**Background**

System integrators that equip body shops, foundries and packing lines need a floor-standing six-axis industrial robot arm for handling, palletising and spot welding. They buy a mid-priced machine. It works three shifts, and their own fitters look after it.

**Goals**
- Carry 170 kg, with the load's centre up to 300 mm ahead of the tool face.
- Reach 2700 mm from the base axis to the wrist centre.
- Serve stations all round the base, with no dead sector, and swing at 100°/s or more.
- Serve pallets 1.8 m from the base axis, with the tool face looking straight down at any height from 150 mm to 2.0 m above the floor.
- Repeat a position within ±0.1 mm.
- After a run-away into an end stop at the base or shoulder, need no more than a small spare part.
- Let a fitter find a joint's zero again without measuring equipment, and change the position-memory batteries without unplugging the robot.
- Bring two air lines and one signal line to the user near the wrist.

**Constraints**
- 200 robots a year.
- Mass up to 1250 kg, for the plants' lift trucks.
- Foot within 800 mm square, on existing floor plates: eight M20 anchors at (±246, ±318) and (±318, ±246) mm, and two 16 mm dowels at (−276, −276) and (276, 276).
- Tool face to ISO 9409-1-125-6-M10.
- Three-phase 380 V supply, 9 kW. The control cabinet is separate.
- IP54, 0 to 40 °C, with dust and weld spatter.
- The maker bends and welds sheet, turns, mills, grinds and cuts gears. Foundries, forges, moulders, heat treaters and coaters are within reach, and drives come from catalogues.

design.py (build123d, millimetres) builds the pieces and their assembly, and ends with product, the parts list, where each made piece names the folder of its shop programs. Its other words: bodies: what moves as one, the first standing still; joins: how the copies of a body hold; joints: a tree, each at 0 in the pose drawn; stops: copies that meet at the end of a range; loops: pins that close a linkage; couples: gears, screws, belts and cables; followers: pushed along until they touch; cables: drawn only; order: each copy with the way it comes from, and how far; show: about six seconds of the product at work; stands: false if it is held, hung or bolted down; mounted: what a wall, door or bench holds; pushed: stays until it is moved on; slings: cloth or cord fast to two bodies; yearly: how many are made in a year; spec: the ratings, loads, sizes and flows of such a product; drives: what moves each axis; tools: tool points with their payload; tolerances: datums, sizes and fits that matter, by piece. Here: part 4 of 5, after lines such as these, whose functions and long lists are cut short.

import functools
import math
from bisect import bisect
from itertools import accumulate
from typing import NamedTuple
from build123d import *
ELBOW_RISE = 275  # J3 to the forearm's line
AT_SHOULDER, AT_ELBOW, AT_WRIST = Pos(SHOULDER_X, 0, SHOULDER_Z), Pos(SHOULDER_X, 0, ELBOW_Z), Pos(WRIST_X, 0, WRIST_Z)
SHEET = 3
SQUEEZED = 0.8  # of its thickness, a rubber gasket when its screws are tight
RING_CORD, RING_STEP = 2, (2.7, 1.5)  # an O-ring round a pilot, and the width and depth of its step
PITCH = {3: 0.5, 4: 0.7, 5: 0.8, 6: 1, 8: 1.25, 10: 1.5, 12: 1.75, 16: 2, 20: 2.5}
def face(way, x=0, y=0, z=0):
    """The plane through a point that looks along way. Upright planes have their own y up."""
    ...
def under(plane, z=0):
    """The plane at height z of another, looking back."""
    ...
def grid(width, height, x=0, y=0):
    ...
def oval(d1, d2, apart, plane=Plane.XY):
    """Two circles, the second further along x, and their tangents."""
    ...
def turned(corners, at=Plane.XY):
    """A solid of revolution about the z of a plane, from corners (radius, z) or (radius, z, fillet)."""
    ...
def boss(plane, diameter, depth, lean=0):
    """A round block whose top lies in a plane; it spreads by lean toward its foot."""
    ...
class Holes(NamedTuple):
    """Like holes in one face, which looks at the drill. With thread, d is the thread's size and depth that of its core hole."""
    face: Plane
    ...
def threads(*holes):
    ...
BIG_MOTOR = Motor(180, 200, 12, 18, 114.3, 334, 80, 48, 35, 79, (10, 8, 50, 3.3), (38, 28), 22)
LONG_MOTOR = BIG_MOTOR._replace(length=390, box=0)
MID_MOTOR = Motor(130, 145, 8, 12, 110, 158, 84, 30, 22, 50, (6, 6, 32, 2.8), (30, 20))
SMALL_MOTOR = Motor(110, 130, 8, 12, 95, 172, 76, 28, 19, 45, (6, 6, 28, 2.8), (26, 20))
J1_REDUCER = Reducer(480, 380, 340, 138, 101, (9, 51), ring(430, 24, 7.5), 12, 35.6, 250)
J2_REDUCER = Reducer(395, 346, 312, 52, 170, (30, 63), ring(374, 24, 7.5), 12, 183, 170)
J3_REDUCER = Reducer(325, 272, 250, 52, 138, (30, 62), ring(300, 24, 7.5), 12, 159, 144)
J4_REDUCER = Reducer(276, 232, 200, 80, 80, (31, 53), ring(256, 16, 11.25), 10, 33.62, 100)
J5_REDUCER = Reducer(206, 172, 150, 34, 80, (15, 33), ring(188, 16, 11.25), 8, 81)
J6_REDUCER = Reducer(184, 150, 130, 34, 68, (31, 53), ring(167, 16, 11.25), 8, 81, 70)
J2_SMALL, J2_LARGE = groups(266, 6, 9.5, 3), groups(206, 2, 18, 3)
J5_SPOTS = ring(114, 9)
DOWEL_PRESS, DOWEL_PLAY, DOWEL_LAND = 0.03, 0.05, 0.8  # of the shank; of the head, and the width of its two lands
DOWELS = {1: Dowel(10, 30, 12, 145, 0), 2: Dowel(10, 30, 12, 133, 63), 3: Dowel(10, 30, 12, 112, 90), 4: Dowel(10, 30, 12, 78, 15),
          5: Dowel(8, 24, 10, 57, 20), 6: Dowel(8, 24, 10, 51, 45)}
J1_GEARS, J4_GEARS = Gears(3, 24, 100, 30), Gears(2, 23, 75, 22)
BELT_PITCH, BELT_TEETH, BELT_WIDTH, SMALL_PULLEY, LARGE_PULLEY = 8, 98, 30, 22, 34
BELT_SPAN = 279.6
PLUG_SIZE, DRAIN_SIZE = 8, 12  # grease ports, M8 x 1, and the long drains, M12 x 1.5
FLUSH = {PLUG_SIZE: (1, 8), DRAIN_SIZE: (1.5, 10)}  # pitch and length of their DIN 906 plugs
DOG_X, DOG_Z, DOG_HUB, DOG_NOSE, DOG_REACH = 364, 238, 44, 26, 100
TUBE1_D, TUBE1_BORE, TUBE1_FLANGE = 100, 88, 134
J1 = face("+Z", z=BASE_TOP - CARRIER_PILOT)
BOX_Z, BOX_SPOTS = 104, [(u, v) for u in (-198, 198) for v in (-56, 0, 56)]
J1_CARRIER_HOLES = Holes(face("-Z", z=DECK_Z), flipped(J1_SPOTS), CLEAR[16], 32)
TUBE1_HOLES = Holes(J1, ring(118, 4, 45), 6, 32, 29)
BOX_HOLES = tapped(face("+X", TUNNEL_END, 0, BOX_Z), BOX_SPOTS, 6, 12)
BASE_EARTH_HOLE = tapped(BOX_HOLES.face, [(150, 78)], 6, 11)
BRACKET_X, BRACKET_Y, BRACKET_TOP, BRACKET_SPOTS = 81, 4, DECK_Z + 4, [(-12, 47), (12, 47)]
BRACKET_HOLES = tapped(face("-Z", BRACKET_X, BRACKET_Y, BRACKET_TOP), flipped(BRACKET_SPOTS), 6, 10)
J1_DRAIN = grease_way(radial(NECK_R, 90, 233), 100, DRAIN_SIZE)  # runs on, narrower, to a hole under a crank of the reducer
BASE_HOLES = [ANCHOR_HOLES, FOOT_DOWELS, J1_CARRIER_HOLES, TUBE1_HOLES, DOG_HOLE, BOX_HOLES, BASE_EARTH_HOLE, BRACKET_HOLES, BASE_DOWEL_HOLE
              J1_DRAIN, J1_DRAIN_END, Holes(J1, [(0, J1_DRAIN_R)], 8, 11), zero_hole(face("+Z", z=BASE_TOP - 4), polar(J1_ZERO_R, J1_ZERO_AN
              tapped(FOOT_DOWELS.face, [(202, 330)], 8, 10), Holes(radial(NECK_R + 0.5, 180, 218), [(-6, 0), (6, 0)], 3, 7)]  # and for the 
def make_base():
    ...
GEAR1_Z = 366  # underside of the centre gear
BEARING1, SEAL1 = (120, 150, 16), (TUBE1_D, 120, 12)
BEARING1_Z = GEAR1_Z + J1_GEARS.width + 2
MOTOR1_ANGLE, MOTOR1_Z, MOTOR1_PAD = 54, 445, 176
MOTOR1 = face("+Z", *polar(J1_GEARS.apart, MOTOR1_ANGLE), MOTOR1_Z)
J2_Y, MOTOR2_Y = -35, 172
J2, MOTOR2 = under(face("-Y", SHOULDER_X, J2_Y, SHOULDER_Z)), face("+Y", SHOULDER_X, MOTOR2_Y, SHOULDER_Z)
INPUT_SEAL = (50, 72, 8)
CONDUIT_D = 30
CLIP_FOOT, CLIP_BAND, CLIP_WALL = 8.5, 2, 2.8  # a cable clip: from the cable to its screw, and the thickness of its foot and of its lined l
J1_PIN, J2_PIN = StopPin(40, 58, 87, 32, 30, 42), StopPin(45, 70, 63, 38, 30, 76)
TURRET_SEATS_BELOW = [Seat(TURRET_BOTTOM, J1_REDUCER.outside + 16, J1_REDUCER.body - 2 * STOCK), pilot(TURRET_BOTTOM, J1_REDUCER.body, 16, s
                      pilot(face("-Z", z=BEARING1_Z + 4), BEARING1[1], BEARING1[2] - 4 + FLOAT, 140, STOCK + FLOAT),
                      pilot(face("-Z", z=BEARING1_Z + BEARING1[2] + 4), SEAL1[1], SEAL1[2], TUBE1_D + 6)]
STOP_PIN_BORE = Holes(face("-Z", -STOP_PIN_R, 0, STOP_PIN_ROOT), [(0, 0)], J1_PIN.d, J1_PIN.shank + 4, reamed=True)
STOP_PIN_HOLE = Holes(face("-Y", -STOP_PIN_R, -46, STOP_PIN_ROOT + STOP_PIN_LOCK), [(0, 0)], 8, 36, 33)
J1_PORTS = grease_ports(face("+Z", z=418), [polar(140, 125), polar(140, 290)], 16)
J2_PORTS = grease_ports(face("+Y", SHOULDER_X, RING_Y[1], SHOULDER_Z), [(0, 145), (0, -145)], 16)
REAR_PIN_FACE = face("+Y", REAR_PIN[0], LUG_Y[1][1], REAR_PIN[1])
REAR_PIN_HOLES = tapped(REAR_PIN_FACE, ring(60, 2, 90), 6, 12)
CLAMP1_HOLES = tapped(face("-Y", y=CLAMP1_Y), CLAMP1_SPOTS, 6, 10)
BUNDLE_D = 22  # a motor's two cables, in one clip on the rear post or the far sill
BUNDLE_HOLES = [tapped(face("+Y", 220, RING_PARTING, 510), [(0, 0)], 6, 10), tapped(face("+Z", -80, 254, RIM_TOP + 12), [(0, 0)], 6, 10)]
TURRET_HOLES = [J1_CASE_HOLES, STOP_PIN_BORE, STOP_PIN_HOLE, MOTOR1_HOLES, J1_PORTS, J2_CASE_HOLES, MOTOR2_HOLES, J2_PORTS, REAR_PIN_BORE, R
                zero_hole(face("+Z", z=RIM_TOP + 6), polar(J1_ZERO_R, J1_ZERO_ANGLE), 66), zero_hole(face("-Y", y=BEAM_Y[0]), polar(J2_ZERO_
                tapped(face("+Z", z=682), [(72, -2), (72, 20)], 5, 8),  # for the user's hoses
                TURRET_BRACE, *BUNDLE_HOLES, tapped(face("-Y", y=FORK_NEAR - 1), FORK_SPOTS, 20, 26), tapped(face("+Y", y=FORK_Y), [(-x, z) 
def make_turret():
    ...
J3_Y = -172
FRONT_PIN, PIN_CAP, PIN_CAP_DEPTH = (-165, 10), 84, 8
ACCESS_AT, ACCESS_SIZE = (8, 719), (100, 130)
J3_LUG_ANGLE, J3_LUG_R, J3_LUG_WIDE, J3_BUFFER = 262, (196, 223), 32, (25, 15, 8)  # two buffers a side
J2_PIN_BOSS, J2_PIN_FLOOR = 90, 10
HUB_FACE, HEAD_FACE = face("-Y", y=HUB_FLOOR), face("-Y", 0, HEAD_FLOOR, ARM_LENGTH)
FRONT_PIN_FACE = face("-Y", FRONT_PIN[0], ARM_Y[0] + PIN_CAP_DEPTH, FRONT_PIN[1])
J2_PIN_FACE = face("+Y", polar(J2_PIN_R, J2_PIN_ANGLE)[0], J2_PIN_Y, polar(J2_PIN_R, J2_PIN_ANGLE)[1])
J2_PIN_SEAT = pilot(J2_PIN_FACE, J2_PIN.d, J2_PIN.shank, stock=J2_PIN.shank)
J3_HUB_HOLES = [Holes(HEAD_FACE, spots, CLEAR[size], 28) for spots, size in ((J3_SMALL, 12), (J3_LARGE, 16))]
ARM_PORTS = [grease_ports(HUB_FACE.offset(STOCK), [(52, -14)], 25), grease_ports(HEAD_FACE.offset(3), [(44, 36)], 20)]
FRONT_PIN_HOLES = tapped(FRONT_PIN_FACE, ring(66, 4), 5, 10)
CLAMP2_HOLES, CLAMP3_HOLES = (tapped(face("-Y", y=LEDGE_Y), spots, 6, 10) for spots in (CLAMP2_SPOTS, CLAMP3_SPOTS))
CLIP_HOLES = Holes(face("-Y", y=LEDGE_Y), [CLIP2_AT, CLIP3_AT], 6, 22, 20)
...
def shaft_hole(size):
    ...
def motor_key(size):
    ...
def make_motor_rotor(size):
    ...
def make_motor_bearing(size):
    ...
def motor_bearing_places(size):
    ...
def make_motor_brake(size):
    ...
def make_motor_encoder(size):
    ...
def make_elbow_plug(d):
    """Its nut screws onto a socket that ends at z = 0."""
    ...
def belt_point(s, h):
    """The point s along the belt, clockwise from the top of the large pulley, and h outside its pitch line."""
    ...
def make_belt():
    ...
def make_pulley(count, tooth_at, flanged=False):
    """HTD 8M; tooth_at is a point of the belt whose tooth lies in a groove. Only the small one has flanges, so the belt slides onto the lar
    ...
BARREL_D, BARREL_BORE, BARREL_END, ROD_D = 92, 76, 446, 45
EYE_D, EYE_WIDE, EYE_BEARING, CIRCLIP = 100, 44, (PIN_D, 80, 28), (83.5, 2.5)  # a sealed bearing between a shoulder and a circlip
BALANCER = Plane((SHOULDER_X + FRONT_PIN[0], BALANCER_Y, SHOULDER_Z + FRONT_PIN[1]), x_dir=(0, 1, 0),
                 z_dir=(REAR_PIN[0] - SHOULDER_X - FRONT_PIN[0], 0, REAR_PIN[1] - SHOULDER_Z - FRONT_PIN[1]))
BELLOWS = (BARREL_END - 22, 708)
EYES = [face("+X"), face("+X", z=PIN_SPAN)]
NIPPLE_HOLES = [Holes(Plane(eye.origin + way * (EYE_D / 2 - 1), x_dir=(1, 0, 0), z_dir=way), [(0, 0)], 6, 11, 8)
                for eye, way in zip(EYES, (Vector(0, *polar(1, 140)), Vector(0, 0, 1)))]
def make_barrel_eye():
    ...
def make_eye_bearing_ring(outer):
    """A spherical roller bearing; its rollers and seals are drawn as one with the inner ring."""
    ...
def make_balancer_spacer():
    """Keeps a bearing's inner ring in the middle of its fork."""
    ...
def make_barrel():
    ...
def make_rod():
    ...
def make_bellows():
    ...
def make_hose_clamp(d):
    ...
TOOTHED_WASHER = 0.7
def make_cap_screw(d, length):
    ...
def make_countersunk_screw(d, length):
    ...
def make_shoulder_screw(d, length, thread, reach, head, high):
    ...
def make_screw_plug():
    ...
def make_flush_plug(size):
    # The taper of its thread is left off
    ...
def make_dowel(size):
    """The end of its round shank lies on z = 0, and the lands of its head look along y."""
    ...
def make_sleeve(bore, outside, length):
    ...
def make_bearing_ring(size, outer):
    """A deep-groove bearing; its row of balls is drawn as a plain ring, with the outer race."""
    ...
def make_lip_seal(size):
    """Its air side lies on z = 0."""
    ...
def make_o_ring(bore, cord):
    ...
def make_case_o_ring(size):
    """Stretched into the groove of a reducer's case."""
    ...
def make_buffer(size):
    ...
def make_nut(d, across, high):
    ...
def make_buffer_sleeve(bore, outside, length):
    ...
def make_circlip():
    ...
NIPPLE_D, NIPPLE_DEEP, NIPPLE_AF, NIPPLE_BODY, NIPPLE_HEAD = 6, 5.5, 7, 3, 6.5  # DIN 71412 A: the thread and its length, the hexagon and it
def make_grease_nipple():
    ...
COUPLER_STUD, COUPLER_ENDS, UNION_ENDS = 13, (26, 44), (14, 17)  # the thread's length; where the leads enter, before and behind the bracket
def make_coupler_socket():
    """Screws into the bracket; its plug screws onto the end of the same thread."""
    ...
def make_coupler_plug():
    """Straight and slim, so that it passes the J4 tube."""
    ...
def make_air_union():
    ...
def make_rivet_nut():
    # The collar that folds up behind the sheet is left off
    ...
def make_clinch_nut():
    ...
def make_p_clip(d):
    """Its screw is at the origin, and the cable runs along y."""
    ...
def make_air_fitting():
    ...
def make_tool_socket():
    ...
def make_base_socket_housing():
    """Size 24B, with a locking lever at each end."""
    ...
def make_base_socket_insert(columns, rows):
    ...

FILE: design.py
def make_standoff():
    with BuildPart() as standoff:
        with BuildSketch():
            RegularPolygon(2.75, 6, major_radius=False)
            Circle(1.5, mode=Mode.SUBTRACT)
        extrude(amount=POST_LENGTH)
    return standoff.part


def make_harness_grommet():
    """Split, so that it closes round the wrist harness; it grips in the mouth of the J4 tube, and lets the harness twist."""
    r, bore = TUBE4_BORE / 2, HARNESS_D / 2 + 0.1
    with BuildPart() as grommet:
        add(turned([(bore, -4), (r + 4, -4), (r + 4, 0), (r + 0.2, 0), (r + 0.2, 15), (r - 1, 18), (bore, 18)]))
    return grommet.part


def make_toothed_washer():
    with BuildPart() as washer:
        with BuildSketch():
            Circle(5.5)
            Circle(3.2, mode=Mode.SUBTRACT)
            with PolarLocations(5.5, 8):
                Rectangle(2.4, 1.4, mode=Mode.SUBTRACT)
        extrude(amount=TOOTHED_WASHER)
    return washer.part


def make_ring_terminal():
    with BuildPart() as terminal:
        extrude(blank(oval(12, 6, 14), [(0, 0)], 6.4), 1)
        add(boss(face("+X", 22, 0, 3), 6, 10))
    return terminal.part


# ---------------------------------------------------------------- where things stand
def on(frame, plane, z=0):
    return frame * plane.location * Pos(0, 0, z)


def holes(frame, pattern, lift=0):
    return [frame * place for place in pattern.places(lift)]


def spots(frame, points, z=0):
    return [frame * Pos(x, y, z) for x, y in points]


FLOOR, OVER = Pos(), Rot(180, 0, 0)
JOINT = {1: J1.location, 2: J2.location, 3: on(AT_ELBOW, J3), 4: on(AT_ELBOW, J4), 5: on(AT_WRIST, J5), 6: on(AT_WRIST, J6)}
REDUCER = {1: J1_REDUCER, 2: J2_REDUCER, 3: J3_REDUCER, 4: J4_REDUCER, 5: J5_REDUCER, 6: J6_REDUCER}
MOTOR = {1: BIG_MOTOR, 2: LONG_MOTOR, 3: LONG_MOTOR, 4: MID_MOTOR, 5: MID_MOTOR, 6: SMALL_MOTOR}
MOUNT = {1: MOTOR1.location, 2: MOTOR2.location * Rot(0, 0, 180), 3: on(AT_ELBOW, MOTOR3), 4: on(AT_ELBOW, MOTOR4) * Rot(0, 0, 180), 5: on(AT_WRIST, MOTOR5),
         6: on(AT_WRIST, MOTOR6)}
MESH = {1: (MOTOR1_ANGLE + 180 + 180 / J1_GEARS.pinion) % (360 / J1_GEARS.pinion), 2: 0, 3: 180, 4: -90, 5: 0, 6: 0}  # each rotor's angle
ROTOR = {j: MOUNT[j] * Rot(0, 0, MESH[j]) for j in MOUNT}
SHAFT = {j: ROTOR[j] * Pos(0, 0, -SHAFT_SHOULDER) * OVER for j in MOUNT}  # from the shaft's shoulder outward
POWER_PLUG = {j: on(MOUNT[j], power_socket(MOTOR[j])) * Rot(0, 0, turn) for j, turn in zip(MOUNT, (0, 90, 90, 90, 0, 160))}
ENCODER_PLUG = {j: on(MOUNT[j], encoder_socket(MOTOR[j])) * Rot(0, 0, turn) for j, turn in zip(MOUNT, (20, 90, 90, 90, -90, -90))}
MAIN, SHOULDER, WRIST, HAND = (1,), (2, 3), (4, 5), (6,)  # the joints that share a motor
LARGE = (1, 2, 3)  # and those that share its plugs

GEAR1, GEAR4 = Pos(0, 0, GEAR1_Z), JOINT[4] * Pos(0, 0, GEAR4_Z)
RACE = {1: Pos(0, 0, BEARING1_Z), 4: JOINT[4] * Pos(0, 0, BEARING4_Z)}
TUBE4_AT = JOINT[4] * Pos(0, 0, -ADAPTER_WEB)
PULLEY5 = JOINT[5] * Pos(0, 0, PULLEY_Z)
DOWEL_PLACES = {name: place * Rot(0, 0, size.angle) * Pos(size.radius, 0, size.length - size.proud) * OVER
                for name, place, size in [*((j, JOINT[j], DOWELS[j]) for j in JOINT), ("root", TUBE4_AT, ROOT_DOWEL)]}
ROOT_WASHER = (10.5, 20, 2)
MOTOR_PLATE_AT, COVER_AT = on(AT_WRIST, under(MOTOR5)), on(AT_WRIST, COVER_FACE, SQUEEZED * gasket().thick)
TENSION_AT, WASHER = on(AT_WRIST, TENSION_HOLE.face), (6.4, 12, 1.6)
PLATE_WASHERS = holes(AT_WRIST, SLIDE_HOLES, MOTOR_PLATE_THICK) + [TENSION_AT * Pos(0, 0, CAM_THICK)]
FLANGE_AT, TOOL_AT, ZERO_AT = JOINT[6] * OVER, on(AT_WRIST, TOOL_FACE, SQUEEZED * TOOL_GASKET.thick), on(JOINT[6], ZERO_FLAT)
BOX_AT = on(FLOOR, BOX_HOLES.face, SQUEEZED * BOX_GASKET.thick)
LID_AT = BOX_AT * Pos(0, 0, BOX_DEPTH + RIVET_NUT[3])
BATTERY_AT, HATCH_AT = LID_AT * Pos(*BOARD_AT, LID_THICK + SQUEEZED * BATTERY_GASKET.thick), on(AT_WRIST, HATCH_FACE, SQUEEZED * HATCH_GASKET.thick)
SOCKETS, POSTS = spots(LID_AT, SOCKET_AT, LID_THICK), spots(BATTERY_AT, grid(*BOARD_POSTS), -POST_LENGTH)
BOARD_PLACE = BATTERY_AT * Pos(0, 0, -POST_LENGTH) * OVER
EARTHS = [LID_AT * Pos(*EARTH_AT) * OVER * Rot(0, 0, 180), BASE_EARTH_HOLE.places()[0] * Rot(0, 0, 180)]  # on the connector plate, and on the base
LUGS = [place * Pos(0, 0, TOOTHED_WASHER) for place in EARTHS]
BRACKET_AT = face("+Y", BRACKET_X, BRACKET_Y, BRACKET_TOP).location
BASE_CLIPS = {name: Plane((x, BRACKET_Y + BRACKET_THICK * (side > 0), z + way * (d / 2 + CLIP_FOOT)), x_dir=(0, 0, way), z_dir=(0, side, 0)).location
              for name, (d, x, z, side, way) in BRACKET_CLIPS.items()}
DOG_AT, STOP_PIN_AT, DOG4_AT = Pos(DOG_X, 0, DOG_Z) * Rot(0, 0, 180), STOP_PIN_BORE.face.location, on(AT_ELBOW, DOG4_FACE) * Rot(0, 0, 90)
J2_PIN_AT = on(AT_SHOULDER, J2_PIN_FACE)
COUPLER_AT = on(AT_ELBOW, Plane((MOTOR4_X, COUPLER_Y, ELBOW_RISE), x_dir=(0, 0, -1), z_dir=(0, 1, 0)))
COUPLED = {name: COUPLER_AT * OVER * Pos(spot) for name, spot in COUPLERS.items()}
POWER_COUPLERS, SIGNAL_COUPLERS, AIR_UNIONS = ([COUPLED[name] for name in names] for names in (("J5 power", "J6 power"), ("J5 encoder", "J6 encoder", "tool"), ("air 1", "air 2")))
COUPLER_PLUG = Pos(0, 0, -COUPLER_STUD) * OVER
ELBOW_CLIPS = [on(AT_ELBOW, END_CLIP), COUPLER_AT * OVER * Pos(TWIST_CLIP)]  # at the conduit's end, and at the start of the wrist harness
BUNDLE_CLIPS = [hole.places()[0] * Rot(0, 0, turn) for hole, turn in zip(BUNDLE_HOLES, (90, -90))]
CLAMP4_AT = on(AT_ELBOW, CLAMP4_FACE) * Pos(0, CLAMP4_TOP)
(CLIP2, CLIP3), CLIP4 = holes(AT_SHOULDER, CLIP_HOLES, SHEET), holes(CLAMP4_AT, CLINCH_HOLE)[0] * Rot(0, 0, CLIP4_TURN)
HARNESS_CLIP, *HAND_CLIPS = (holes(AT_WRIST, hole)[0] * Rot(0, 0, turn) for hole, turn in ((HARNESS_HOLE, 90), (HAND_CLIP_HOLE, 90), (TILT_CLIP_HOLE, 180)))
FLUSH_PLUGS = {name: [holes(frame, way, -1.5)[0] for frame, way in ways]
               for name, ways in (("Flush drain plug", ((FLOOR, J1_DRAIN), (JOINT[4], J4_DRAIN))), ("Flush grease plug", ((MOUNT[6] * OVER, J6_INLET), (FLANGE_AT, J6_DRAIN))))}
PORTS = {"Turret grease plug": J1_PORTS.places() + J2_PORTS.places(), "Arm grease plug": [place for port in ARM_PORTS for place in holes(AT_SHOULDER, port)],
         "Elbow grease plug": holes(AT_ELBOW, J3_PORTS) + holes(AT_ELBOW, J4_PORTS), "Drain plug": holes(AT_WRIST, CHEEK_PORTS)}
AIR, AIR_NUT = spots(TOOL_AT, TOOL_AIR_AT, TOOL_THICK) + spots(LID_AT, AIR_AT, LID_THICK), (AIR_THREAD, 17, 5)
EYE_AT, NIPPLES = [on(BALANCER.location, eye) for eye in EYES], [holes(BALANCER.location, hole)[0] for hole in NIPPLE_HOLES]
SPACERS = [eye * turn * Pos(0, 0, EYE_BEARING[2] / 2) for eye in EYE_AT for turn in (FLOOR, OVER)]
YELLOW, GREEN, BLACK, ZINC = "#f6c616 paint", "#12261a paint", "#18181a paint", "zinc steel"

class Screws(NamedTuple):
    """Like screws of one joint; the cap screws of drives and links are class 12.9."""
    d: int
    length: int
    places: list
    body: str
    finish: str = "blackened steel"
    sunk: bool = False
    locked: bool = False

    @property
    def standard(self):
        return f"{'ISO10642' if self.sunk else 'ISO4762'} M{self.d}x{self.length}" + " with thread lock" * self.locked


def case_screws(j, z, turn=FLOOR):
    return [place * turn for place in spots(JOINT[j], REDUCER[j].case_spots, z)]


def motor_screws(j):
    return spots(MOUNT[j], MOTOR[j].spots, MOTOR[j].flange)


J1_SINK = 13
SCREWS = {
    "J1 tube screw": Screws(6, 20, TUBE1_HOLES.places(TUBE1.thick), "base", locked=True),
    "J1 carrier screw": Screws(16, 55, J1_CARRIER_HOLES.places(), "base"),
    "J1 case screw": Screws(12, 50, case_screws(1, J1_REDUCER.flange[0] + J1_SINK, OVER), "turret"),
    "J1 gear screw": Screws(8, 40, holes(GEAR1, WHEEL1.holes), "J1 wheel", sunk=True, locked=True),
    "J1 pinion screw": Screws(8, 20, [SHAFT[1] * Pos(0, 0, PINION1.length + BIG_WASHER.thick)], "J1 rotor", locked=True),
    "J1 motor screw": Screws(12, 35, motor_screws(1), "turret"),
    "Stop pin screw": Screws(8, 30, STOP_PIN_HOLE.places(), "turret", locked=True),
    "J2 pin screw": Screws(8, 25, [on(AT_SHOULDER, under(J2_PIN_SEAT.face, -J2_PIN_FLOOR))], "upper arm", locked=True),
    "J2 case screw": Screws(12, 55, case_screws(2, J2_REDUCER.flange[0], OVER), "turret", YELLOW),
    "J2 motor screw": Screws(12, 35, motor_screws(2), "turret"),
    "J2 hub screw": Screws(12, 50, spots(on(AT_SHOULDER, HUB_FACE), J2_SMALL), "upper arm", YELLOW),
    "J2 large hub screw": Screws(16, 55, spots(on(AT_SHOULDER, HUB_FACE), J2_LARGE), "upper arm", YELLOW),
    "Front pin screw": Screws(5, 16, holes(AT_SHOULDER, FRONT_PIN_HOLES, PIN_CAP_DEPTH), "upper arm", YELLOW, sunk=True),
    "Rear pin screw": Screws(6, 20, REAR_PIN_HOLES.places(REAR_CAP), "turret"),
    "J3 hub screw": Screws(12, 45, holes(AT_SHOULDER, J3_HUB_HOLES[0]), "upper arm", YELLOW),
    "J3 large hub screw": Screws(16, 50, holes(AT_SHOULDER, J3_HUB_HOLES[1]), "upper arm", YELLOW),
    "J3 case screw": Screws(12, 55, case_screws(3, J3_REDUCER.flange[0], OVER), "elbow", YELLOW),
    "J3 motor screw": Screws(12, 35, motor_screws(3), "elbow"),
    "J4 case screw": Screws(10, 35, case_screws(4, J4_REDUCER.flange[0], OVER), "elbow"),
    "J4 gear screw": Screws(6, 30, holes(GEAR4, WHEEL4.holes), "J4 wheel", sunk=True, locked=True),
    "J4 pinion screw": Screws(6, 20, [SHAFT[4] * Pos(0, 0, PINION4.length - PINION4.recess + SMALL_WASHER.thick)], "J4 rotor", locked=True),
    "J4 motor screw": Screws(8, 25, motor_screws(4), "elbow", ZINC),
    "J4 stop screw": Screws(12, 16, holes(AT_ELBOW, DOG4_STOP_HOLES), "elbow", locked=True),
    **{f"J{j} draw bolt": Screws(shaft_hole(MOTOR[j]).d, 35, [MOUNT[j] * Pos(0, 0, -MOTOR[j].shaft_length - DRAW_SEAT) * OVER], f"J{j} rotor", locked=True)
       for j in (2, 3, 6)},
    "J4 carrier screw": Screws(12, 45, holes(JOINT[4], ADAPTER_CARRIER_HOLES), "forearm"),
    "J4 tube screw": Screws(5, 16, holes(TUBE4_AT, TUBE4.holes), "forearm"),
    "Forearm screw": Screws(10, 50, holes(JOINT[4], ADAPTER_ROOT_HOLES, ROOT_THICK + ROOT_WASHER[2]), "forearm", YELLOW),
    "J5 case screw": Screws(8, 40, case_screws(5, J5_REDUCER.flange[0], OVER), "forearm"),
    "J5 carrier screw": Screws(10, 85, spots(JOINT[5], J5_SPOTS, J5_REDUCER.length - J5_SINK), "wrist"),
    "J5 motor screw": Screws(8, 20, motor_screws(5), "forearm"),
    "Motor plate screw": Screws(6, 20, holes(AT_WRIST, SLIDE_HOLES, MOTOR_PLATE_THICK + WASHER[2]), "forearm"),
    "Tension cam screw": Screws(6, 20, [PLATE_WASHERS[-1] * Pos(0, 0, WASHER[2])], "forearm", locked=True),
    "Large pulley screw": Screws(6, 20, [PULLEY5 * Pos(0, 0, PULLEY_WIDE + SMALL_WASHER.thick)], "J5 pulley", locked=True),
    "Small pulley screw": Screws(6, 20, [SHAFT[5] * Pos(0, 0, SMALL_SEAT + SMALL_WASHER.thick)], "J5 rotor", locked=True),
    "Belt cover screw": Screws(5, 16, holes(COVER_AT, COVER_SCREW_HOLES), "forearm", YELLOW),
    "J6 motor screw": Screws(8, 25, motor_screws(6), "wrist", locked=True),
    "J6 case screw": Screws(8, 65, case_screws(6, J6_REDUCER.flange[0], OVER), "wrist", YELLOW),
    "Flange screw": Screws(10, 35, holes(FLANGE_AT, FLANGE_SCREW_HOLES), "flange"),
    "Zero plate screw": Screws(4, 8, holes(JOINT[6], ZERO_HOLES, ZERO_PLATE.thick), "wrist", locked=True),
    "Tool plate screw": Screws(5, 16, spots(TOOL_AT, TOOL_SPOTS, TOOL_THICK), "forearm", ZINC),
    "Tool socket screw": Screws(3, 8, holes(TOOL_AT, TOOL_PLATE.holes[0], 3), "forearm", ZINC),
    "Turret clamp screw": Screws(6, 12, CLAMP1_HOLES.places(SHEET), "turret", ZINC, locked=True),
    "Turret clip screw": Screws(6, 12, [clip * Pos(0, 0, CLIP_BAND) for clip in BUNDLE_CLIPS], "turret", ZINC, locked=True),
    "Arm clamp screw": Screws(6, 12, holes(AT_SHOULDER, CLAMP2_HOLES, SHEET) + holes(AT_SHOULDER, CLAMP3_HOLES, SHEET), "upper arm", ZINC, locked=True),
    "Arm clip screw": Screws(6, 20, [clip * Pos(0, 0, CLIP_BAND) for clip in (CLIP2, CLIP3)], "upper arm", locked=True),
    "Access cover screw": Screws(6, 10, holes(AT_SHOULDER, ACCESS_HOLES, SHEET), "upper arm", ZINC),
    "Elbow clamp screw": Screws(6, 12, holes(AT_ELBOW, CLAMP4_HOLES, SHEET), "elbow", ZINC, locked=True),
    "Elbow clip screw": Screws(6, 10, [CLIP4 * Pos(0, 0, CLIP_BAND)], "elbow", ZINC, locked=True),
    "End clip screw": Screws(6, 12, [ELBOW_CLIPS[0] * Pos(0, 0, CLIP_BAND)], "elbow", ZINC, locked=True),
    "Harness clip screw": Screws(6, 8, [ELBOW_CLIPS[1] * Pos(0, 0, CLIP_BAND)], "elbow", ZINC, locked=True),
    "Coupler bracket screw": Screws(6, 16, holes(AT_ELBOW, COUPLER_HOLES, COUPLER_THICK), "elbow", ZINC, locked=True),
    "Forearm clip screw": Screws(6, 12, [clip * Pos(0, 0, CLIP_BAND) for clip in (HARNESS_CLIP, HAND_CLIPS[0])], "forearm", ZINC, locked=True),
    "Wrist clip screw": Screws(6, 12, [HAND_CLIPS[1] * Pos(0, 0, CLIP_BAND)], "wrist", ZINC, locked=True),
    "Hatch screw": Screws(5, 12, spots(HATCH_AT, HATCH_SPOTS, SHEET), "forearm", ZINC),
    "Bracket screw": Screws(6, 16, BRACKET_HOLES.places(BRACKET_THICK), "base", ZINC, locked=True),
    "Base clip screw": Screws(6, 8, [clip * Pos(0, 0, CLIP_BAND) for clip in BASE_CLIPS.values()], "base", ZINC, locked=True),
    "Box screw": Screws(6, 16, spots(BOX_AT, BOX_SPOTS, SHEET), "base", ZINC, locked=True),
    "Connector plate screw": Screws(5, 20, spots(LID_AT, LID_SPOTS, LID_THICK), "base", ZINC),
    "Base socket screw": Screws(4, 8, holes(LID_AT, CONNECTOR_PLATE.holes[0], 4), "base", ZINC),
    "Standoff screw": Screws(3, 8, [post * Pos(0, 0, POST_LENGTH + SHEET) for post in POSTS], "base", ZINC),
    "Battery cover screw": Screws(4, 10, spots(BATTERY_AT, BATTERY_SPOTS, SHEET), "base", ZINC),
    "Board screw": Screws(3, 6, spots(BOARD_PLACE, grid(*BOARD_POSTS), BOARD_THICK), "base", ZINC),
    "Earth screw": Screws(6, 12, [lug * Pos(0, 0, 1) for lug in LUGS], "base", ZINC),
}

# The O-rings that close the grease rooms at carriers, cable tubes and motors: bore, cord, place and body
O_RINGS = {
    **{f"J{j} carrier O-ring": (REDUCER[j].face_ring, CASE_CORD, JOINT[j] * Pos(0, 0, FACE_GROOVE / 2), link)
       for j, link in ((1, "base"), (2, "upper arm"), (3, "upper arm"), (4, "forearm"), (6, "flange"))},
    **{f"J{j} motor O-ring": (int(MOTOR[j].pilot), RING_CORD, MOUNT[j] * Pos(0, 0, -RING_STEP[1] / 2), link) for j, link in ((1, "turret"), (4, "elbow"), (6, "wrist"))},
    "J1 tube O-ring": (TUBE1_D, RING_CORD, JOINT[1] * Pos(0, 0, -RING_STEP[1] / 2), "base"),
    "J4 tube O-ring": (TUBE4_D, RING_CORD, TUBE4_AT * Pos(0, 0, RING_STEP[1] / 2), "forearm"),
}


def each(places, piece):
    return [place * piece for place in places]


def screws(name):
    size = SCREWS[name]
    return each(size.places, (make_countersunk_screw if size.sunk else make_cap_screw)(size.d, size.length))


def o_ring(name):
    bore, cord, place, _ = O_RINGS[name]
    return each([place], make_o_ring(bore, cord))


def main_bearings(j):
    return each([JOINT[j] * place for place in main_bearing_places(REDUCER[j])], make_main_bearing(REDUCER[j]))


def motor_bearings(joints):
    return each([MOUNT[j] * place for j in joints for place in motor_bearing_places(MOTOR[j])], make_motor_bearing(MOTOR[joints[0]]))


def at_joints(places, joints, make):
    return each([places[j] for j in joints], make(MOTOR[joints[0]]))


KEY_AT = {j: on(ROTOR[j], motor_key(MOTOR[j])) for j in MOUNT}
RING_AT = {j: JOINT[j] * Pos(0, 0, ring_groove(REDUCER[j])) for j in JOINT}
SLEEVE1, SLEEVE4 = (GEAR1_Z - J1.origin.Z, 236, 16), (GEAR4_Z, 128, 12)
DOG_SCREW, DOG4_SCREW = (20, 25, 16, 22, 30, 14), (16, 12, 12, 18, 24, 11)
SMALL_TOOTH = belt_point(39.5 * BELT_PITCH, 0)

if __name__ == "__main__":
    assembly = Compound(children=[
        make_base(),  # Base-1
        make_turret(),  # Turret-1
        AT_SHOULDER * make_upper_arm(),  # Upper arm-1
        AT_ELBOW * make_elbow_housing(),  # Elbow housing-1
        JOINT[4] * make_adapter_ring(),  # Adapter ring-1
        AT_WRIST * make_forearm(),  # Forearm-1
        COVER_AT * make_belt_cover(),  # Belt cover-1
        on(AT_WRIST, COVER_FACE) * make_cover_gasket(),  # Cover gasket-1
        AT_WRIST * make_tilt_body(),  # Tilt body-1
        MOUNT[6] * OVER * make_j6_motor_disc(),  # J6 motor disc-1
        FLANGE_AT * make_tool_flange(),  # Tool flange-1
        JOINT[1] * make_reducer_case(J1_REDUCER, sunk=J1_SINK),  # J1 reducer case-1
        JOINT[1] * make_reducer_carrier(J1_REDUCER, J1_OUTPUT),  # J1 reducer carrier-1
        JOINT[1] * make_input_sleeve(J1_REDUCER, WHEEL1, *SLEEVE1),  # J1 reducer input-1
        *main_bearings(1),  # J1 reducer bearing
        JOINT[2] * make_reducer_case(J2_REDUCER),  # J2 reducer case-1
        JOINT[2] * make_reducer_carrier(J2_REDUCER, J2_OUTPUT),  # J2 reducer carrier-1
        JOINT[2] * make_input_gear(J2_REDUCER, LONG_MOTOR, MOTOR2_Y - J2_Y, INPUT_SEAL[0]),  # J2 reducer input-1
        *main_bearings(2),  # J2 reducer bearing
        JOINT[3] * make_reducer_case(J3_REDUCER),  # J3 reducer case-1
        JOINT[3] * make_reducer_carrier(J3_REDUCER, J3_OUTPUT),  # J3 reducer carrier-1
        JOINT[3] * make_input_gear(J3_REDUCER, LONG_MOTOR, MOTOR3_Y - J3_Y, INPUT_SEAL[0]),  # J3 reducer input-1
        *main_bearings(3),  # J3 reducer bearing
        JOINT[4] * make_reducer_case(J4_REDUCER),  # J4 reducer case-1
        JOINT[4] * make_reducer_carrier(J4_REDUCER, J4_OUTPUT + J4_RECESS),  # J4 reducer carrier-1
        JOINT[4] * make_input_sleeve(J4_REDUCER, WHEEL4, *SLEEVE4),  # J4 reducer input-1
        *main_bearings(4),  # J4 reducer bearing
        JOINT[5] * make_reducer_case(J5_REDUCER),  # J5 reducer case-1
        JOINT[5] * make_reducer_carrier(J5_REDUCER, J5_OUTPUT),  # J5 reducer carrier-1
        JOINT[5] * make_input_shaft(),  # J5 reducer input-1
        *main_bearings(5),  # J5 reducer bearing
        JOINT[6] * make_reducer_case(J6_REDUCER, flat=True),  # J6 reducer case-1
        JOINT[6] * make_reducer_carrier(J6_REDUCER, J6_OUTPUT),  # J6 reducer carrier-1
        JOINT[6] * make_input_gear(J6_REDUCER, SMALL_MOTOR, TILT_FRONT - J6.origin.X, 32),  # J6 reducer input-1
        *main_bearings(6),  # J6 reducer bearing
        RING_AT[1] * make_case_o_ring(J1_REDUCER),  # J1 O-ring-1
        RING_AT[2] * make_case_o_ring(J2_REDUCER),  # J2 O-ring-1
        RING_AT[3] * make_case_o_ring(J3_REDUCER),  # J3 O-ring-1
        RING_AT[4] * make_case_o_ring(J4_REDUCER),  # J4 O-ring-1
        RING_AT[6] * make_case_o_ring(J6_REDUCER),  # J6 O-ring-1
        *o_ring("J1 carrier O-ring"),  # J1 carrier O-ring
        *o_ring("J2 carrier O-ring"),  # J2 carrier O-ring
        *o_ring("J3 carrier O-ring"),  # J3 carrier O-ring
        *o_ring("J4 carrier O-ring"),  # J4 carrier O-ring
        *o_ring("J6 carrier O-ring"),  # J6 carrier O-ring
        *o_ring("J1 motor O-ring"),  # J1 motor O-ring
        *o_ring("J4 motor O-ring"),  # J4 motor O-ring
        *o_ring("J6 motor O-ring"),  # J6 motor O-ring
        *o_ring("J1 tube O-ring"),  # J1 tube O-ring
        *o_ring("J4 tube O-ring"),  # J4 tube O-ring
        *at_joints(MOUNT, MAIN, make_motor_housing),  # Main motor housing
        *at_joints(MOUNT, MAIN, make_motor_stator),  # Main motor stator
        *at_joints(ROTOR, MAIN, make_motor_rotor),  # Main motor rotor
        *at_joints(MOUNT, MAIN, make_motor_brake),  # Main motor brake
        *at_joints(MOUNT, MAIN, make_motor_encoder),  # Main motor encoder
        *motor_bearings(MAIN),  # Main motor bearing
        *at_joints(KEY_AT, MAIN, make_key),  # Main motor key
        *at_joints(MOUNT, SHOULDER, make_motor_housing),  # Shoulder motor housing
        *at_joints(MOUNT, SHOULDER, make_motor_stator),  # Shoulder motor stator
        *at_joints(ROTOR, SHOULDER, make_motor_rotor),  # Shoulder motor rotor
        *at_joints(MOUNT, SHOULDER, make_motor_brake),  # Shoulder motor brake
        *at_joints(MOUNT, SHOULDER, make_motor_encoder),  # Shoulder motor encoder
        *motor_bearings(SHOULDER),  # Shoulder motor bearing
        *at_joints(KEY_AT, SHOULDER, make_key),  # Shoulder motor key
        *at_joints(MOUNT, WRIST, make_motor_housing),  # Wrist motor housing
        *at_joints(MOUNT, WRIST, make_motor_stator),  # Wrist motor stator
        *at_joints(ROTOR, WRIST, make_motor_rotor),  # Wrist motor rotor
        *at_joints(MOUNT, WRIST, make_motor_brake),  # Wrist motor brake
        *at_joints(MOUNT, WRIST, make_motor_encoder),  # Wrist motor encoder
        *motor_bearings(WRIST),  # Wrist motor bearing
        *at_joints(KEY_AT, WRIST, make_key),  # Wrist motor key
        on(JOINT[5], KEY5) * make_key(INPUT5),  # J5 input key-1
        *at_joints(MOUNT, HAND, make_motor_housing),  # Hand motor housing
        *at_joints(MOUNT, HAND, make_motor_stator),  # Hand motor stator
        *at_joints(ROTOR, HAND, make_motor_rotor),  # Hand motor rotor
        *at_joints(MOUNT, HAND, make_motor_brake),  # Hand motor brake
        *at_joints(MOUNT, HAND, make_motor_encoder),  # Hand motor encoder
        *motor_bearings(HAND),  # Hand motor bearing
        *at_joints(KEY_AT, HAND, make_key),  # Hand motor key
        *each([POWER_PLUG[j] for j in LARGE], make_elbow_plug(BIG_MOTOR.plugs[0])),  # Main power plug
        *each([POWER_PLUG[j] for j in WRIST], make_elbow_plug(MID_MOTOR.plugs[0])),  # Wrist power plug
        *each([POWER_PLUG[j] for j in HAND], make_elbow_plug(SMALL_MOTOR.plugs[0])),  # Hand power plug
        *each([ENCODER_PLUG[j] for j in LARGE], make_elbow_plug(BIG_MOTOR.plugs[1])),  # Main encoder plug
        *each([ENCODER_PLUG[j] for j in WRIST + HAND], make_elbow_plug(MID_MOTOR.plugs[1])),  # Wrist encoder plug
        *each([DOWEL_PLACES[j] for j in (1, 2, 3, 4, "root")], make_dowel(ROOT_DOWEL)),  # Dowel pin
        *each([DOWEL_PLACES[j] for j in (5, 6)], make_dowel(DOWELS[5])),  # Wrist dowel pin
        *each(holes(JOINT[4], ADAPTER_ROOT_HOLES, ROOT_THICK), make_sleeve(*ROOT_WASHER)),  # Forearm washer
        GEAR1 * make_j1_centre_gear(),  # J1 centre gear-1
        SHAFT[1] * make_j1_pinion(),  # J1 pinion-1
        SHAFT[1] * Pos(0, 0, PINION1.length) * make_large_end_washer(),  # Large end washer-1
        JOINT[1] * make_j1_cable_tube(),  # J1 cable tube-1
        RACE[1] * make_bearing_ring(BEARING1, outer=True),  # J1 gear bearing outer ring-1
        RACE[1] * make_bearing_ring(BEARING1, outer=False),  # J1 gear bearing inner ring-1
        TURRET_SEATS_BELOW[-1].face.location * make_lip_seal(SEAL1),  # J1 tube seal-1
        GEAR4 * make_j4_centre_gear(),  # J4 centre gear-1
        SHAFT[4] * make_j4_pinion(),  # J4 pinion-1
        TUBE4_AT * make_j4_cable_tube(),  # J4 cable tube-1
        TUBE4_AT * Pos(0, 0, TUBE4.thick) * make_harness_grommet(),  # Harness grommet-1
        RACE[4] * make_bearing_ring(BEARING4, outer=True),  # J4 gear bearing outer ring-1
        RACE[4] * make_bearing_ring(BEARING4, outer=False),  # J4 gear bearing inner ring-1
        on(AT_ELBOW, ELBOW_SEATS_FRONT[-1].face) * make_lip_seal(SEAL4),  # J4 tube seal-1
        *each([MOUNT[j] * Pos(0, 0, -10) * OVER for j in (2, 3)], make_lip_seal(INPUT_SEAL)),  # Input seal
        MOTOR_PLATE_AT * make_j5_motor_plate(),  # J5 motor plate-1
        *each(PLATE_WASHERS, make_sleeve(*WASHER)),  # Motor plate washer
        TENSION_AT * make_tension_cam(),  # Tension cam-1
        PULLEY5 * make_pulley(LARGE_PULLEY, belt_point((BELT_TEETH - 0.5) * BELT_PITCH, 0)),  # Large pulley-1
        SHAFT[5] * Pos(0, 0, SMALL_HUB) * make_pulley(SMALL_PULLEY, (SMALL_TOOTH[0] - BELT_SPAN, SMALL_TOOTH[1]), flanged=True),  # Small pulley-1
        PULLEY5 * Pos(0, 0, 1) * make_belt(),  # Belt-1
        *each([SCREWS[name].places[0] * Pos(0, 0, -SMALL_WASHER.thick) for name in ("J4 pinion screw", "Large pulley screw", "Small pulley screw")], make_small_end_washer()),  # Small end washer
        BALANCER.location * make_barrel_eye(),  # Balancer eye-1
        BALANCER.location * make_barrel(),  # Balancer barrel-1
        BALANCER.location * make_rod(),  # Balancer rod-1
        BALANCER.location * make_bellows(),  # Bellows-1
        BALANCER.location * Pos(0, 0, BELLOWS[0]) * Rot(0, 0, -90) * make_hose_clamp(BARREL_D + 6),  # Bellows band-1

        *each(EYE_AT, make_eye_bearing_ring(outer=True)),  # Balancer bearing outer ring
        *each(EYE_AT, make_eye_bearing_ring(outer=False)),  # Balancer bearing inner ring
        *each(SPACERS[::2], make_circlip()),  # Balancer circlip
        *each(SPACERS, make_balancer_spacer()),  # Balancer spacer
        *each(NIPPLES, make_grease_nipple()),  # Grease nipple
        on(AT_SHOULDER, FRONT_PIN_FACE) * make_front_pin(),  # Front pin-1
        REAR_PIN_FACE.location * make_rear_pin(),  # Rear pin-1
        STOP_PIN_AT * make_stop_pin(),  # Stop pin-1
        J2_PIN_AT * make_j2_stop_pin(),  # J2 stop pin-1
        DOG_AT * make_j1_stop_dog(),  # J1 stop dog-1
        DOG_AT * make_shoulder_screw(*DOG_SCREW),  # J1 dog screw-1
        DOG4_AT * make_j4_stop_dog(),  # J4 stop dog-1
        DOG4_AT * make_shoulder_screw(*DOG4_SCREW),  # J4 dog screw-1
        STOP_PIN_AT * Pos(0, 0, J1_PIN.free) * make_buffer_sleeve(*J1_PIN.buffer),  # J1 buffer-1
        J2_PIN_AT * Pos(0, 0, J2_PIN.free) * make_buffer_sleeve(*J2_PIN.buffer),  # J2 buffer-1
        *each(holes(AT_ELBOW, DOG4_STOP_HOLES), make_buffer_sleeve(*J4_BUFFER)),  # J4 buffer
        *each([on(AT_SHOULDER, flank) for flank in J3_BUFFER_FACES], make_buffer(J3_BUFFER)),  # J3 buffer
        *each(PORTS["Turret grease plug"], make_screw_plug()),  # Turret grease plug
        *each(PORTS["Arm grease plug"], make_screw_plug()),  # Arm grease plug
        *each(PORTS["Elbow grease plug"], make_screw_plug()),  # Elbow grease plug
        *each(PORTS["Drain plug"], make_screw_plug()),  # Drain plug
        *each(FLUSH_PLUGS["Flush drain plug"], make_flush_plug(DRAIN_SIZE)),  # Flush drain plug
        *each(FLUSH_PLUGS["Flush grease plug"], make_flush_plug(PLUG_SIZE)),  # Flush grease plug
        on(FLOOR, CLAMP1_HOLES.face) * Pos(*CLAMP1_AT) * make_turret_clamp_plate(),  # Turret clamp plate-1
        on(AT_SHOULDER, CLAMP2_HOLES.face) * Pos(*CLAMP2_AT) * make_lower_clamp_plate(),  # Lower clamp plate-1
        on(AT_SHOULDER, CLAMP3_HOLES.face) * Pos(*CLAMP3_AT) * make_upper_clamp_plate(),  # Upper clamp plate-1
        CLAMP4_AT * make_elbow_clamp_plate(),  # Elbow clamp plate-1
        CLIP4 * Pos(0, 0, -SHEET) * OVER * make_clinch_nut(),  # Clinch nut-1
        BRACKET_AT * make_cable_bracket(),  # Cable bracket-1
        *each([CLIP2, CLIP3, BASE_CLIPS["conduit"], ELBOW_CLIPS[0]], make_p_clip(CONDUIT_D)),  # Conduit clip
        CLIP4 * make_p_clip(CONDUIT_D),  # Elbow conduit clip-1
        *each([BASE_CLIPS["J1 power"], BASE_CLIPS["J2 power"]], make_p_clip(LEADS["J1 power"][0])),  # Power cable clip
        *each([BASE_CLIPS["J1 encoder"], BASE_CLIPS["J2 encoder"]], make_p_clip(LEADS["J1 encoder"][0])),  # Encoder cable clip
        *each(BUNDLE_CLIPS, make_p_clip(BUNDLE_D)),  # Motor cable clip
        *each([HARNESS_CLIP, ELBOW_CLIPS[1]], make_p_clip(HARNESS_D)),  # Harness clip
        COUPLER_AT * make_coupler_bracket(),  # Coupler bracket-1
        *each(POWER_COUPLERS, make_coupler_socket()),  # Power coupler socket
        *each(POWER_COUPLERS, COUPLER_PLUG * make_coupler_plug()),  # Power coupler plug
        *each(SIGNAL_COUPLERS, make_coupler_socket()),  # Signal coupler socket
        *each(SIGNAL_COUPLERS, COUPLER_PLUG * make_coupler_plug()),  # Signal coupler plug
        *each(AIR_UNIONS, make_air_union()),  # Air union
        *each(HAND_CLIPS, make_p_clip(HAND_BUNDLE_D)),  # Hand cable clip
        on(AT_WRIST, HATCH_FACE) * make_hatch_gasket(),  # Hatch gasket-1
        HATCH_AT * make_hatch_cover(),  # Hatch cover-1
        on(AT_SHOULDER, ACCESS_HOLES.face) * Pos(*ACCESS_AT) * make_access_cover(),  # Access cover-1
        ZERO_AT * make_zero_plate(),  # Zero plate-1
        on(AT_WRIST, TOOL_FACE) * make_tool_plate_gasket(),  # Tool plate gasket-1
        TOOL_AT * make_tool_plate(),  # Tool plate-1
        TOOL_AT * Pos(*TOOL_SOCKET_AT, TOOL_THICK) * make_tool_socket(),  # Tool socket-1
        *each(AIR, make_air_fitting()),  # Air fitting
        *each([place * Pos(0, 0, -LID_THICK) * OVER for place in AIR], make_nut(*AIR_NUT)),  # Air fitting nut
        BOX_HOLES.face.location * make_box_gasket(),  # Box gasket-1
        BOX_AT * make_connector_box(),  # Connector box-1
        *each(holes(BOX_AT, LID_HOLES), make_rivet_nut()),  # Rivet nut
        BOX_AT * Pos(0, 0, BOX_DEPTH) * make_connector_plate_gasket(),  # Connector plate gasket-1
        LID_AT * make_connector_plate(),  # Connector plate-1
        SOCKETS[0] * make_base_socket_housing(),  # Power socket housing-1
        SOCKETS[0] * make_base_socket_insert(2, 9),  # Power socket insert-1
        SOCKETS[1] * make_base_socket_housing(),  # Wrist socket housing-1
        SOCKETS[1] * make_base_socket_insert(3, 6),  # Wrist socket insert-1
        SOCKETS[2] * make_base_socket_housing(),  # Signal socket housing-1
        SOCKETS[2] * make_base_socket_insert(4, 16),  # Signal socket insert-1
        LID_AT * Pos(*BOARD_AT, LID_THICK) * make_battery_cover_gasket(),  # Battery cover gasket-1
        BATTERY_AT * make_battery_cover(),  # Battery cover-1
        *each(POSTS, make_standoff()),  # Standoff
        BOARD_PLACE * make_battery_board(),  # Battery board-1
        *each(EARTHS, make_toothed_washer()),  # Earth toothed washer
        *each(LUGS, make_ring_terminal()),  # Earth terminal
        LID_AT * Pos(*EARTH_AT, LID_THICK) * make_nut(6, 10, 5.2),  # Earth nut-1
        *screws("J1 tube screw"),  # J1 tube screw
        *screws("J1 carrier screw"),  # J1 carrier screw
        *screws("J1 case screw"),  # J1 case screw
        *screws("J1 gear screw"),  # J1 gear screw
        *screws("J1 pinion screw"),  # J1 pinion screw
        *screws("J1 motor screw"),  # J1 motor screw
        *screws("Stop pin screw"),  # Stop pin screw
        *screws("J2 pin screw"),  # J2 pin screw
        *screws("J2 case screw"),  # J2 case screw
        *screws("J2 motor screw"),  # J2 motor screw
        *screws("J2 hub screw"),  # J2 hub screw
        *screws("J2 large hub screw"),  # J2 large hub screw
        *screws("Front pin screw"),  # Front pin screw
        *screws("Rear pin screw"),  # Rear pin screw
        *screws("J3 hub screw"),  # J3 hub screw
        *screws("J3 large hub screw"),  # J3 large hub screw
        *screws("J3 case screw"),  # J3 case screw
        *screws("J3 motor screw"),  # J3 motor screw
        *screws("J4 case screw"),  # J4 case screw
        *screws("J4 gear screw"),  # J4 gear screw
        *screws("J4 pinion screw"),  # J4 pinion screw
        *screws("J4 motor screw"),  # J4 motor screw
        *screws("J4 stop screw"),  # J4 stop screw
        *screws("J2 draw bolt"),  # J2 draw bolt
        *screws("J3 draw bolt"),  # J3 draw bolt
        *screws("J6 draw bolt"),  # J6 draw bolt
        *screws("J4 carrier screw"),  # J4 carrier screw
        *screws("J4 tube screw"),  # J4 tube screw
        *screws("Forearm screw"),  # Forearm screw
        *screws("J5 case screw"),  # J5 case screw
        *screws("J5 carrier screw"),  # J5 carrier screw
        *screws("J5 motor screw"),  # J5 motor screw
        *screws("Motor plate screw"),  # Motor plate screw
        *screws("Tension cam screw"),  # Tension cam screw
        *screws("Large pulley screw"),  # Large pulley screw
        *screws("Small pulley screw"),  # Small pulley screw
        *screws("Belt cover screw"),  # Belt cover screw
        *screws("J6 motor screw"),  # J6 motor screw
        *screws("J6 case screw"),  # J6 case screw
        *screws("Flange screw"),  # Flange screw
        *screws("Zero plate screw"),  # Zero plate screw
        *screws("Tool plate screw"),  # Tool plate screw
        *screws("Tool socket screw"),  # Tool socket screw
        *screws("Turret clamp screw"),  # Turret clamp screw
        *screws("Turret clip screw"),  # Turret clip screw
        *screws("Arm clamp screw"),  # Arm clamp screw
        *screws("Arm clip screw"),  # Arm clip screw
        *screws("Access cover screw"),  # Access cover screw
        *screws("Elbow clamp screw"),  # Elbow clamp screw
        *screws("Elbow clip screw"),  # Elbow clip screw
        *screws("End clip screw"),  # End clip screw
        *screws("Harness clip screw"),  # Harness clip screw
        *screws("Coupler bracket screw"),  # Coupler bracket screw
        *screws("Forearm clip screw"),  # Forearm clip screw
        *screws("Wrist clip screw"),  # Wrist clip screw
        *screws("Hatch screw"),  # Hatch screw
        *screws("Bracket screw"),  # Bracket screw
        *screws("Base clip screw"),  # Base clip screw
        *screws("Box screw"),  # Box screw
        *screws("Connector plate screw"),  # Connector plate screw
        *screws("Base socket screw"),  # Base socket screw
        *screws("Standoff screw"),  # Standoff screw
        *screws("Battery cover screw"),  # Battery cover screw
        *screws("Board screw"),  # Board screw
        *screws("Earth screw"),  # Earth screw
    ])


# ---------------------------------------------------------------- the product
def made(name, material, finish, *tapped_holes, **more):
    planned = {"threads": threads(*tapped_holes)} if tapped_holes else {}
    return {name: {"folder": name.lower().replace(" ", "_"), "material": material, "finish": finish, **planned, **more}}


def bought(name, sold_as, material, finish, grams, thread_list=(), **more):
    return {name: {"bought": sold_as, "material": material, "finish": finish, "grams": grams, **({"threads": list(thread_list)} if thread_list else {}), **more}}


def stud(d, length, pitch=0, start=0):
    return [{"male": True, "d": d, "pitch": pitch or PITCH[d], "from": [0, 0, -start], "to": [0, 0, -length]}]


def nut_thread(d, start, end, pitch=0):
    return [{"male": False, "d": d, "pitch": pitch or PITCH[d], "from": [0, 0, start], "to": [0, 0, end]}]


def reducer_pieces(j, sold_as, grams, output=(), inlet=(), case=(), finish=YELLOW):
    name, tapped_in = f"J{j} reducer", lambda features: threads(*(f for f in features if isinstance(f, Holes)))
    return {**bought(f"{name} case", sold_as, "steel", finish, grams[0], tapped_in(case)),
            **bought(f"{name} carrier", sold_as, "steel", "steel", grams[1], tapped_in(output)),
            **bought(f"{name} input", sold_as, "steel", "steel", grams[2], tapped_in(inlet)), **bought(f"{name} bearing", sold_as, "steel", "steel", grams[3])}


def key_piece(name, size):
    width, height, length, _ = size.key
    return bought(name, f"parallel key DIN6885 A {width} x {height} x {length}, steel C45", "steel", "steel", round(width * height * length * 0.0075))


def motor_pieces(kind, size, sold_as, grams):
    parts = (("housing", "aluminium", GREEN, socket_thread(power_socket(size), size.plugs[0], True)), ("stator", "steel", "copper", ()),
             ("rotor", "steel", "steel", shaft_hole(size).threads()),
             ("brake", "steel", "blackened steel", ()), ("encoder", "aluminium", GREEN, socket_thread(encoder_socket(size), size.plugs[1], True)),
             ("bearing", "steel", "steel", ()))
    pieces = key_piece(f"{kind} motor key", size)
    for (part, material, finish, thread_list), weight in zip(parts, grams):
        pieces |= bought(f"{kind} motor {part}", sold_as, material, finish, weight, thread_list)
    return pieces


def plug_piece(name, d, rating, grams):
    return bought(name, f"keyed elbow plug, {rating}, IP67", "zinc", BLACK, grams, socket_thread(Plane.XY, d, False))


def seal_piece(name, size, grams):
    return bought(name, "rotary shaft seal {} x {} x {}, type A, nbr".format(*size), "rubber NBR", "black rubber", grams)


def dowel_piece(name, size):
    return bought(name, f"diamond dowel pin {size.d} m6 x {size.length}, head d7 {size.proud} long with lands {DOWEL_LAND} wide, hardened and ground steel", "steel", "steel",
                  round(size.d ** 2 * (size.length - 0.4 * size.proud) * 0.006, 1))


def flush_piece(name, size, grams):
    pitch, length = FLUSH[size]
    return bought(name, f"taper screw plug DIN906 M{size}x{pitch}, steel, hexagon socket {size // 2}", "steel", "blackened steel", grams, stud(size, length, pitch))


def buffer_piece(name, size, grams):
    return bought(name, "stop buffer {} x {} with stud M{}, polyurethane 95 Shore A".format(*size), "rubber", "black rubber", grams, stud(size[2], 12))


def sleeve_piece(name, size, grams):
    return bought(name, "buffer sleeve {} x {} x {}, polyurethane 95 Shore A".format(*size), "rubber", "black rubber", grams)


def coupler_pieces(kind, rating):
    d, pitch = COUPLER_THREAD
    return {**bought(f"{kind} coupler socket", f"keyed bulkhead socket size 17 with cable gland, M{d} x {pitch}, {rating}, IP67", "brass", "nickel", 48, stud(d, COUPLER_STUD, pitch)),
            **bought(f"{kind} coupler plug", f"keyed straight plug size 17, {rating}, IP67", "zinc", "nickel", 45, nut_thread(d, 0, -8, pitch))}


def clip_piece(name, d, grams, finish="black rubber"):
    return bought(name, f"cable clip for {d} mm, band 15 wide, rubber-lined steel, M6", "steel", finish, grams)


IRON, ALLOY, STEEL, GEAR_STEEL, PIN_STEEL = "ductile iron", "aluminium A356", "mild steel S235", "case-hardening steel 16MnCr5", "alloy steel 42CrMo4"
GAS_SPRING = "nitrogen gas spring with eyes, bellows, band and filling valve, 27 kN, stroke 221"
EYE_ROLLERS = "sealed spherical roller bearing BS2-2208-2RS, 40 x 80 x 28, 98 kN, greased through its outer ring"
POWER_SOCKET = "heavy-duty bulkhead socket size 24B with levers and gasket, modular, 10 poles 70 A and 8 poles 16 A, 500 V, IP65"
WRIST_SOCKET = "heavy-duty bulkhead socket size 24B with levers and gasket, modular, 9 poles 40 A and 9 poles 16 A, 500 V, IP65"
SIGNAL_SOCKET = "heavy-duty bulkhead socket size 24B with levers and gasket, 64 poles, 250 V 10 A, IP65"
PIECES = {
    **made("Base", IRON, YELLOW, *BASE_HOLES), **made("Turret", IRON, YELLOW, *TURRET_HOLES), **made("Upper arm", IRON, YELLOW, *ARM_HOLES),
    **made("Elbow housing", IRON, YELLOW, *ELBOW_HOLES), **made("Adapter ring", IRON, YELLOW, *ADAPTER_HOLES), **made("Forearm", ALLOY, YELLOW, *FOREARM_HOLES),
    **made("Belt cover", ALLOY, YELLOW), **made("Cover gasket", "rubber NBR", "black rubber"), **made("Tilt body", IRON, YELLOW, *TILT_HOLES),
    **made("J6 motor disc", "steel C45", YELLOW, *DISC6_HOLES), **made("Tool flange", PIN_STEEL, GREEN, *FLANGE_HOLES),
    **made("J1 centre gear", GEAR_STEEL, "steel"), **made("J1 pinion", GEAR_STEEL, "steel"), **made("J4 centre gear", GEAR_STEEL, "steel"),
    **made("J4 pinion", GEAR_STEEL, "steel"),
    **made("J1 cable tube", "steel C45", "blackened steel"), **made("J4 cable tube", "steel C45", "blackened steel"),
    **made("Large end washer", STEEL, ZINC), **made("Small end washer", STEEL, ZINC), **made("J5 motor plate", STEEL, ZINC, MOTOR_PLATE_SCREWS),
    **made("Front pin", PIN_STEEL, YELLOW, *FRONT_CAP_HOLES), **made("Rear pin", PIN_STEEL, "blackened steel"),
    **made("Stop pin", PIN_STEEL, "blackened steel"), **made("J1 stop dog", PIN_STEEL, "blackened steel"),
    **made("J4 stop dog", PIN_STEEL, "blackened steel"), **made("Tension cam", STEEL, ZINC),
    **made("Cable bracket", STEEL, ZINC, *BRACKET_OWN_HOLES),
    **made("Box gasket", "rubber NBR", "black rubber"), **made("Tool plate gasket", "rubber NBR", "black rubber"),
    **made("Connector plate gasket", "foam", "black rubber"), **made("Battery cover gasket", "rubber NBR", "black rubber"), **made("Hatch gasket", "rubber NBR", "black rubber"),
    **made("Battery cover", STEEL, BLACK), **made("Hatch cover", STEEL, BLACK),
    **made("Turret clamp plate", STEEL, BLACK), **made("Lower clamp plate", STEEL, BLACK), **made("Upper clamp plate", STEEL, BLACK),
    **made("Elbow clamp plate", STEEL, BLACK),
    **made("Access cover", STEEL, BLACK), **made("Zero plate", STEEL, BLACK), **made("Tool plate", STEEL, BLACK, *TOOL_PLATE.holes),
    **made("Connector box", STEEL, YELLOW), **made("Connector plate", STEEL, BLACK, *CONNECTOR_PLATE.holes), **made("Battery board", "FR4", "green plastic"),
    **made("J2 stop pin", PIN_STEEL, "blackened steel", J2_PIN_THREAD), **made("Balancer spacer", STEEL, ZINC), **made("Coupler bracket", STEEL, BLACK, *COUPLER_OWN_HOLES),
    **reducer_pieces(1, "hollow cycloidal reducer size 320C, ratio 35.6, 3136 N m", (37000, 33000, 6000, 2000), J1_OUTPUT, [sleeve_holes(WHEEL1, SLEEVE1[0])]),
    **reducer_pieces(2, "cycloidal reducer size 700N, ratio 183, 7000 N m, tilting moment 15000 N m", (33500, 62900, 2000, 1800), J2_OUTPUT),
    **reducer_pieces(3, "cycloidal reducer size 500N, ratio 159, 4900 N m, tilting moment 11000 N m", (17000, 36000, 2200, 900), J3_OUTPUT),
    **reducer_pieces(4, "hollow cycloidal reducer, 276 outside, ratio 33.62, 1470 N m, taper roller main bearings, tilting moment 7000 N m", (9400, 13400, 1400, 480),
                     J4_OUTPUT, [sleeve_holes(WHEEL4, SLEEVE4[0])], finish="steel"),
    **reducer_pieces(5, "sealed cycloidal reducer size 100N with input shaft, ratio 81, 1000 N m, tilting moment 2700 N m", (4700, 8100, 620, 210), inlet=[SHAFT5_HOLE],
                     finish="steel"),
    **reducer_pieces(6, "cycloidal reducer, 184 outside, ratio 81, 600 N m", (3500, 4380, 250, 135), J6_OUTPUT, case=[ZERO_HOLES]),
    **motor_pieces("Main", BIG_MOTOR, "AC servo motor 180 frame, 400 V 5.5 kW, 35 N m, peak 105 N m, up to 3000 rpm, 24 V brake 72 N m, absolute encoder, PTC thermal protector, shaft seal",
                   (6500, 10500, 5600, 2400, 300, 170)),
    **motor_pieces("Shoulder", LONG_MOTOR, "AC servo motor 180 frame, 400 V 7.5 kW, 48 N m, peak 119 N m, up to 3500 rpm, 24 V brake 72 N m, absolute encoder, PTC thermal protector, shaft seal",
                   (7600, 14600, 7400, 2400, 300, 170)),
    **key_piece("J5 input key", INPUT5), **dowel_piece("Dowel pin", ROOT_DOWEL), **dowel_piece("Wrist dowel pin", DOWELS[5]),
    **motor_pieces("Wrist", MID_MOTOR, "AC servo motor 130 frame, 400 V 2 kW, 12.7 N m, peak 38 N m, up to 4500 rpm, 24 V brake 20 N m, absolute encoder, PTC thermal protector, shaft seal",
                   (2300, 4200, 2100, 950, 200, 130)),
    **motor_pieces("Hand", SMALL_MOTOR, "AC servo motor 110 frame, 400 V 1.3 kW, 8.3 N m, peak 25 N m, up to 4500 rpm, 24 V brake 12 N m, absolute encoder, PTC thermal protector, shaft seal",
                   (1500, 2500, 1150, 550, 150, 100)),
    **plug_piece("Main power plug", BIG_MOTOR.plugs[0], "6 poles, 500 V 70 A", 190), **plug_piece("Wrist power plug", MID_MOTOR.plugs[0], "6 poles, 500 V 30 A", 110),
    **plug_piece("Hand power plug", SMALL_MOTOR.plugs[0], "6 poles, 500 V 20 A", 75), **plug_piece("Main encoder plug", BIG_MOTOR.plugs[1], "17 poles, 5 A", 85),
    **plug_piece("Wrist encoder plug", MID_MOTOR.plugs[1], "10 poles, 3 A", 35),
    **{f"J{j} O-ring": {"bought": f"ORING {REDUCER[j].body - 5}x{CASE_CORD}"} for j in (1, 2, 3, 4, 6)},
    **{name: {"bought": f"ORING {bore}x{cord}"} for name, (bore, cord, _, _) in O_RINGS.items()},
    **seal_piece("J1 tube seal", SEAL1, 91), **seal_piece("J4 tube seal", SEAL4, 39), **seal_piece("Input seal", INPUT_SEAL, 37),
    **bought("J1 gear bearing outer ring", "ball bearing 6824, 120 x 150 x 16, 28 kN", "steel", "steel", 340),

    **bought("J1 gear bearing inner ring", "ball bearing 6824, 120 x 150 x 16, 28 kN", "steel", "steel", 220),
    **bought("J4 gear bearing outer ring", "ball bearing 6816, 80 x 100 x 10, 13 kN", "steel", "steel", 90),
    **bought("J4 gear bearing inner ring", "ball bearing 6816, 80 x 100 x 10, 13 kN", "steel", "steel", 62),
    **bought("Large pulley", f"timing pulley HTD 8M, {LARGE_PULLEY} teeth, 30 wide, without flanges, bore 22 with keyway", "aluminium", "aluminium", 440),
    **bought("Small pulley", f"timing pulley HTD 8M, {SMALL_PULLEY} teeth, 30 wide, flanged, bore 22 with keyway", "steel", "blackened steel", 600),
    **bought("Belt", f"timing belt HTD {BELT_TEETH * BELT_PITCH}-8M, 8 mm pitch, {BELT_WIDTH} wide, carbon cord", "rubber", "black rubber", 130, flexible=True),
    **bought("Balancer eye", GAS_SPRING, "steel", YELLOW, 2800, NIPPLE_HOLES[0].threads()), **bought("Balancer barrel", GAS_SPRING, "steel", BLACK, 7600),
    **bought("Balancer rod", GAS_SPRING, "steel", "chrome", 6400, NIPPLE_HOLES[1].threads()),
    **bought("Bellows", GAS_SPRING, "rubber NBR", "black rubber", 320), **bought("Bellows band", GAS_SPRING, "stainless steel", "stainless steel", 40),
    **bought("Balancer bearing outer ring", EYE_ROLLERS, "steel", "steel", 220), **bought("Balancer bearing inner ring", EYE_ROLLERS, "steel", "steel", 350),
    **bought("Balancer circlip", "bore circlip DIN 472 80 x 2.5, groove 83.5 x 2.65", "spring steel", "blackened steel", 24.4),
    **bought("Grease nipple", "grease nipple M6, DIN 71412 A, straight", "steel", ZINC, 3.1, stud(NIPPLE_D, NIPPLE_DEEP)),
    **coupler_pieces("Power", "7 poles, 630 V 14 A, 30 A at peak"), **coupler_pieces("Signal", "17 poles, 60 V 3.6 A"),
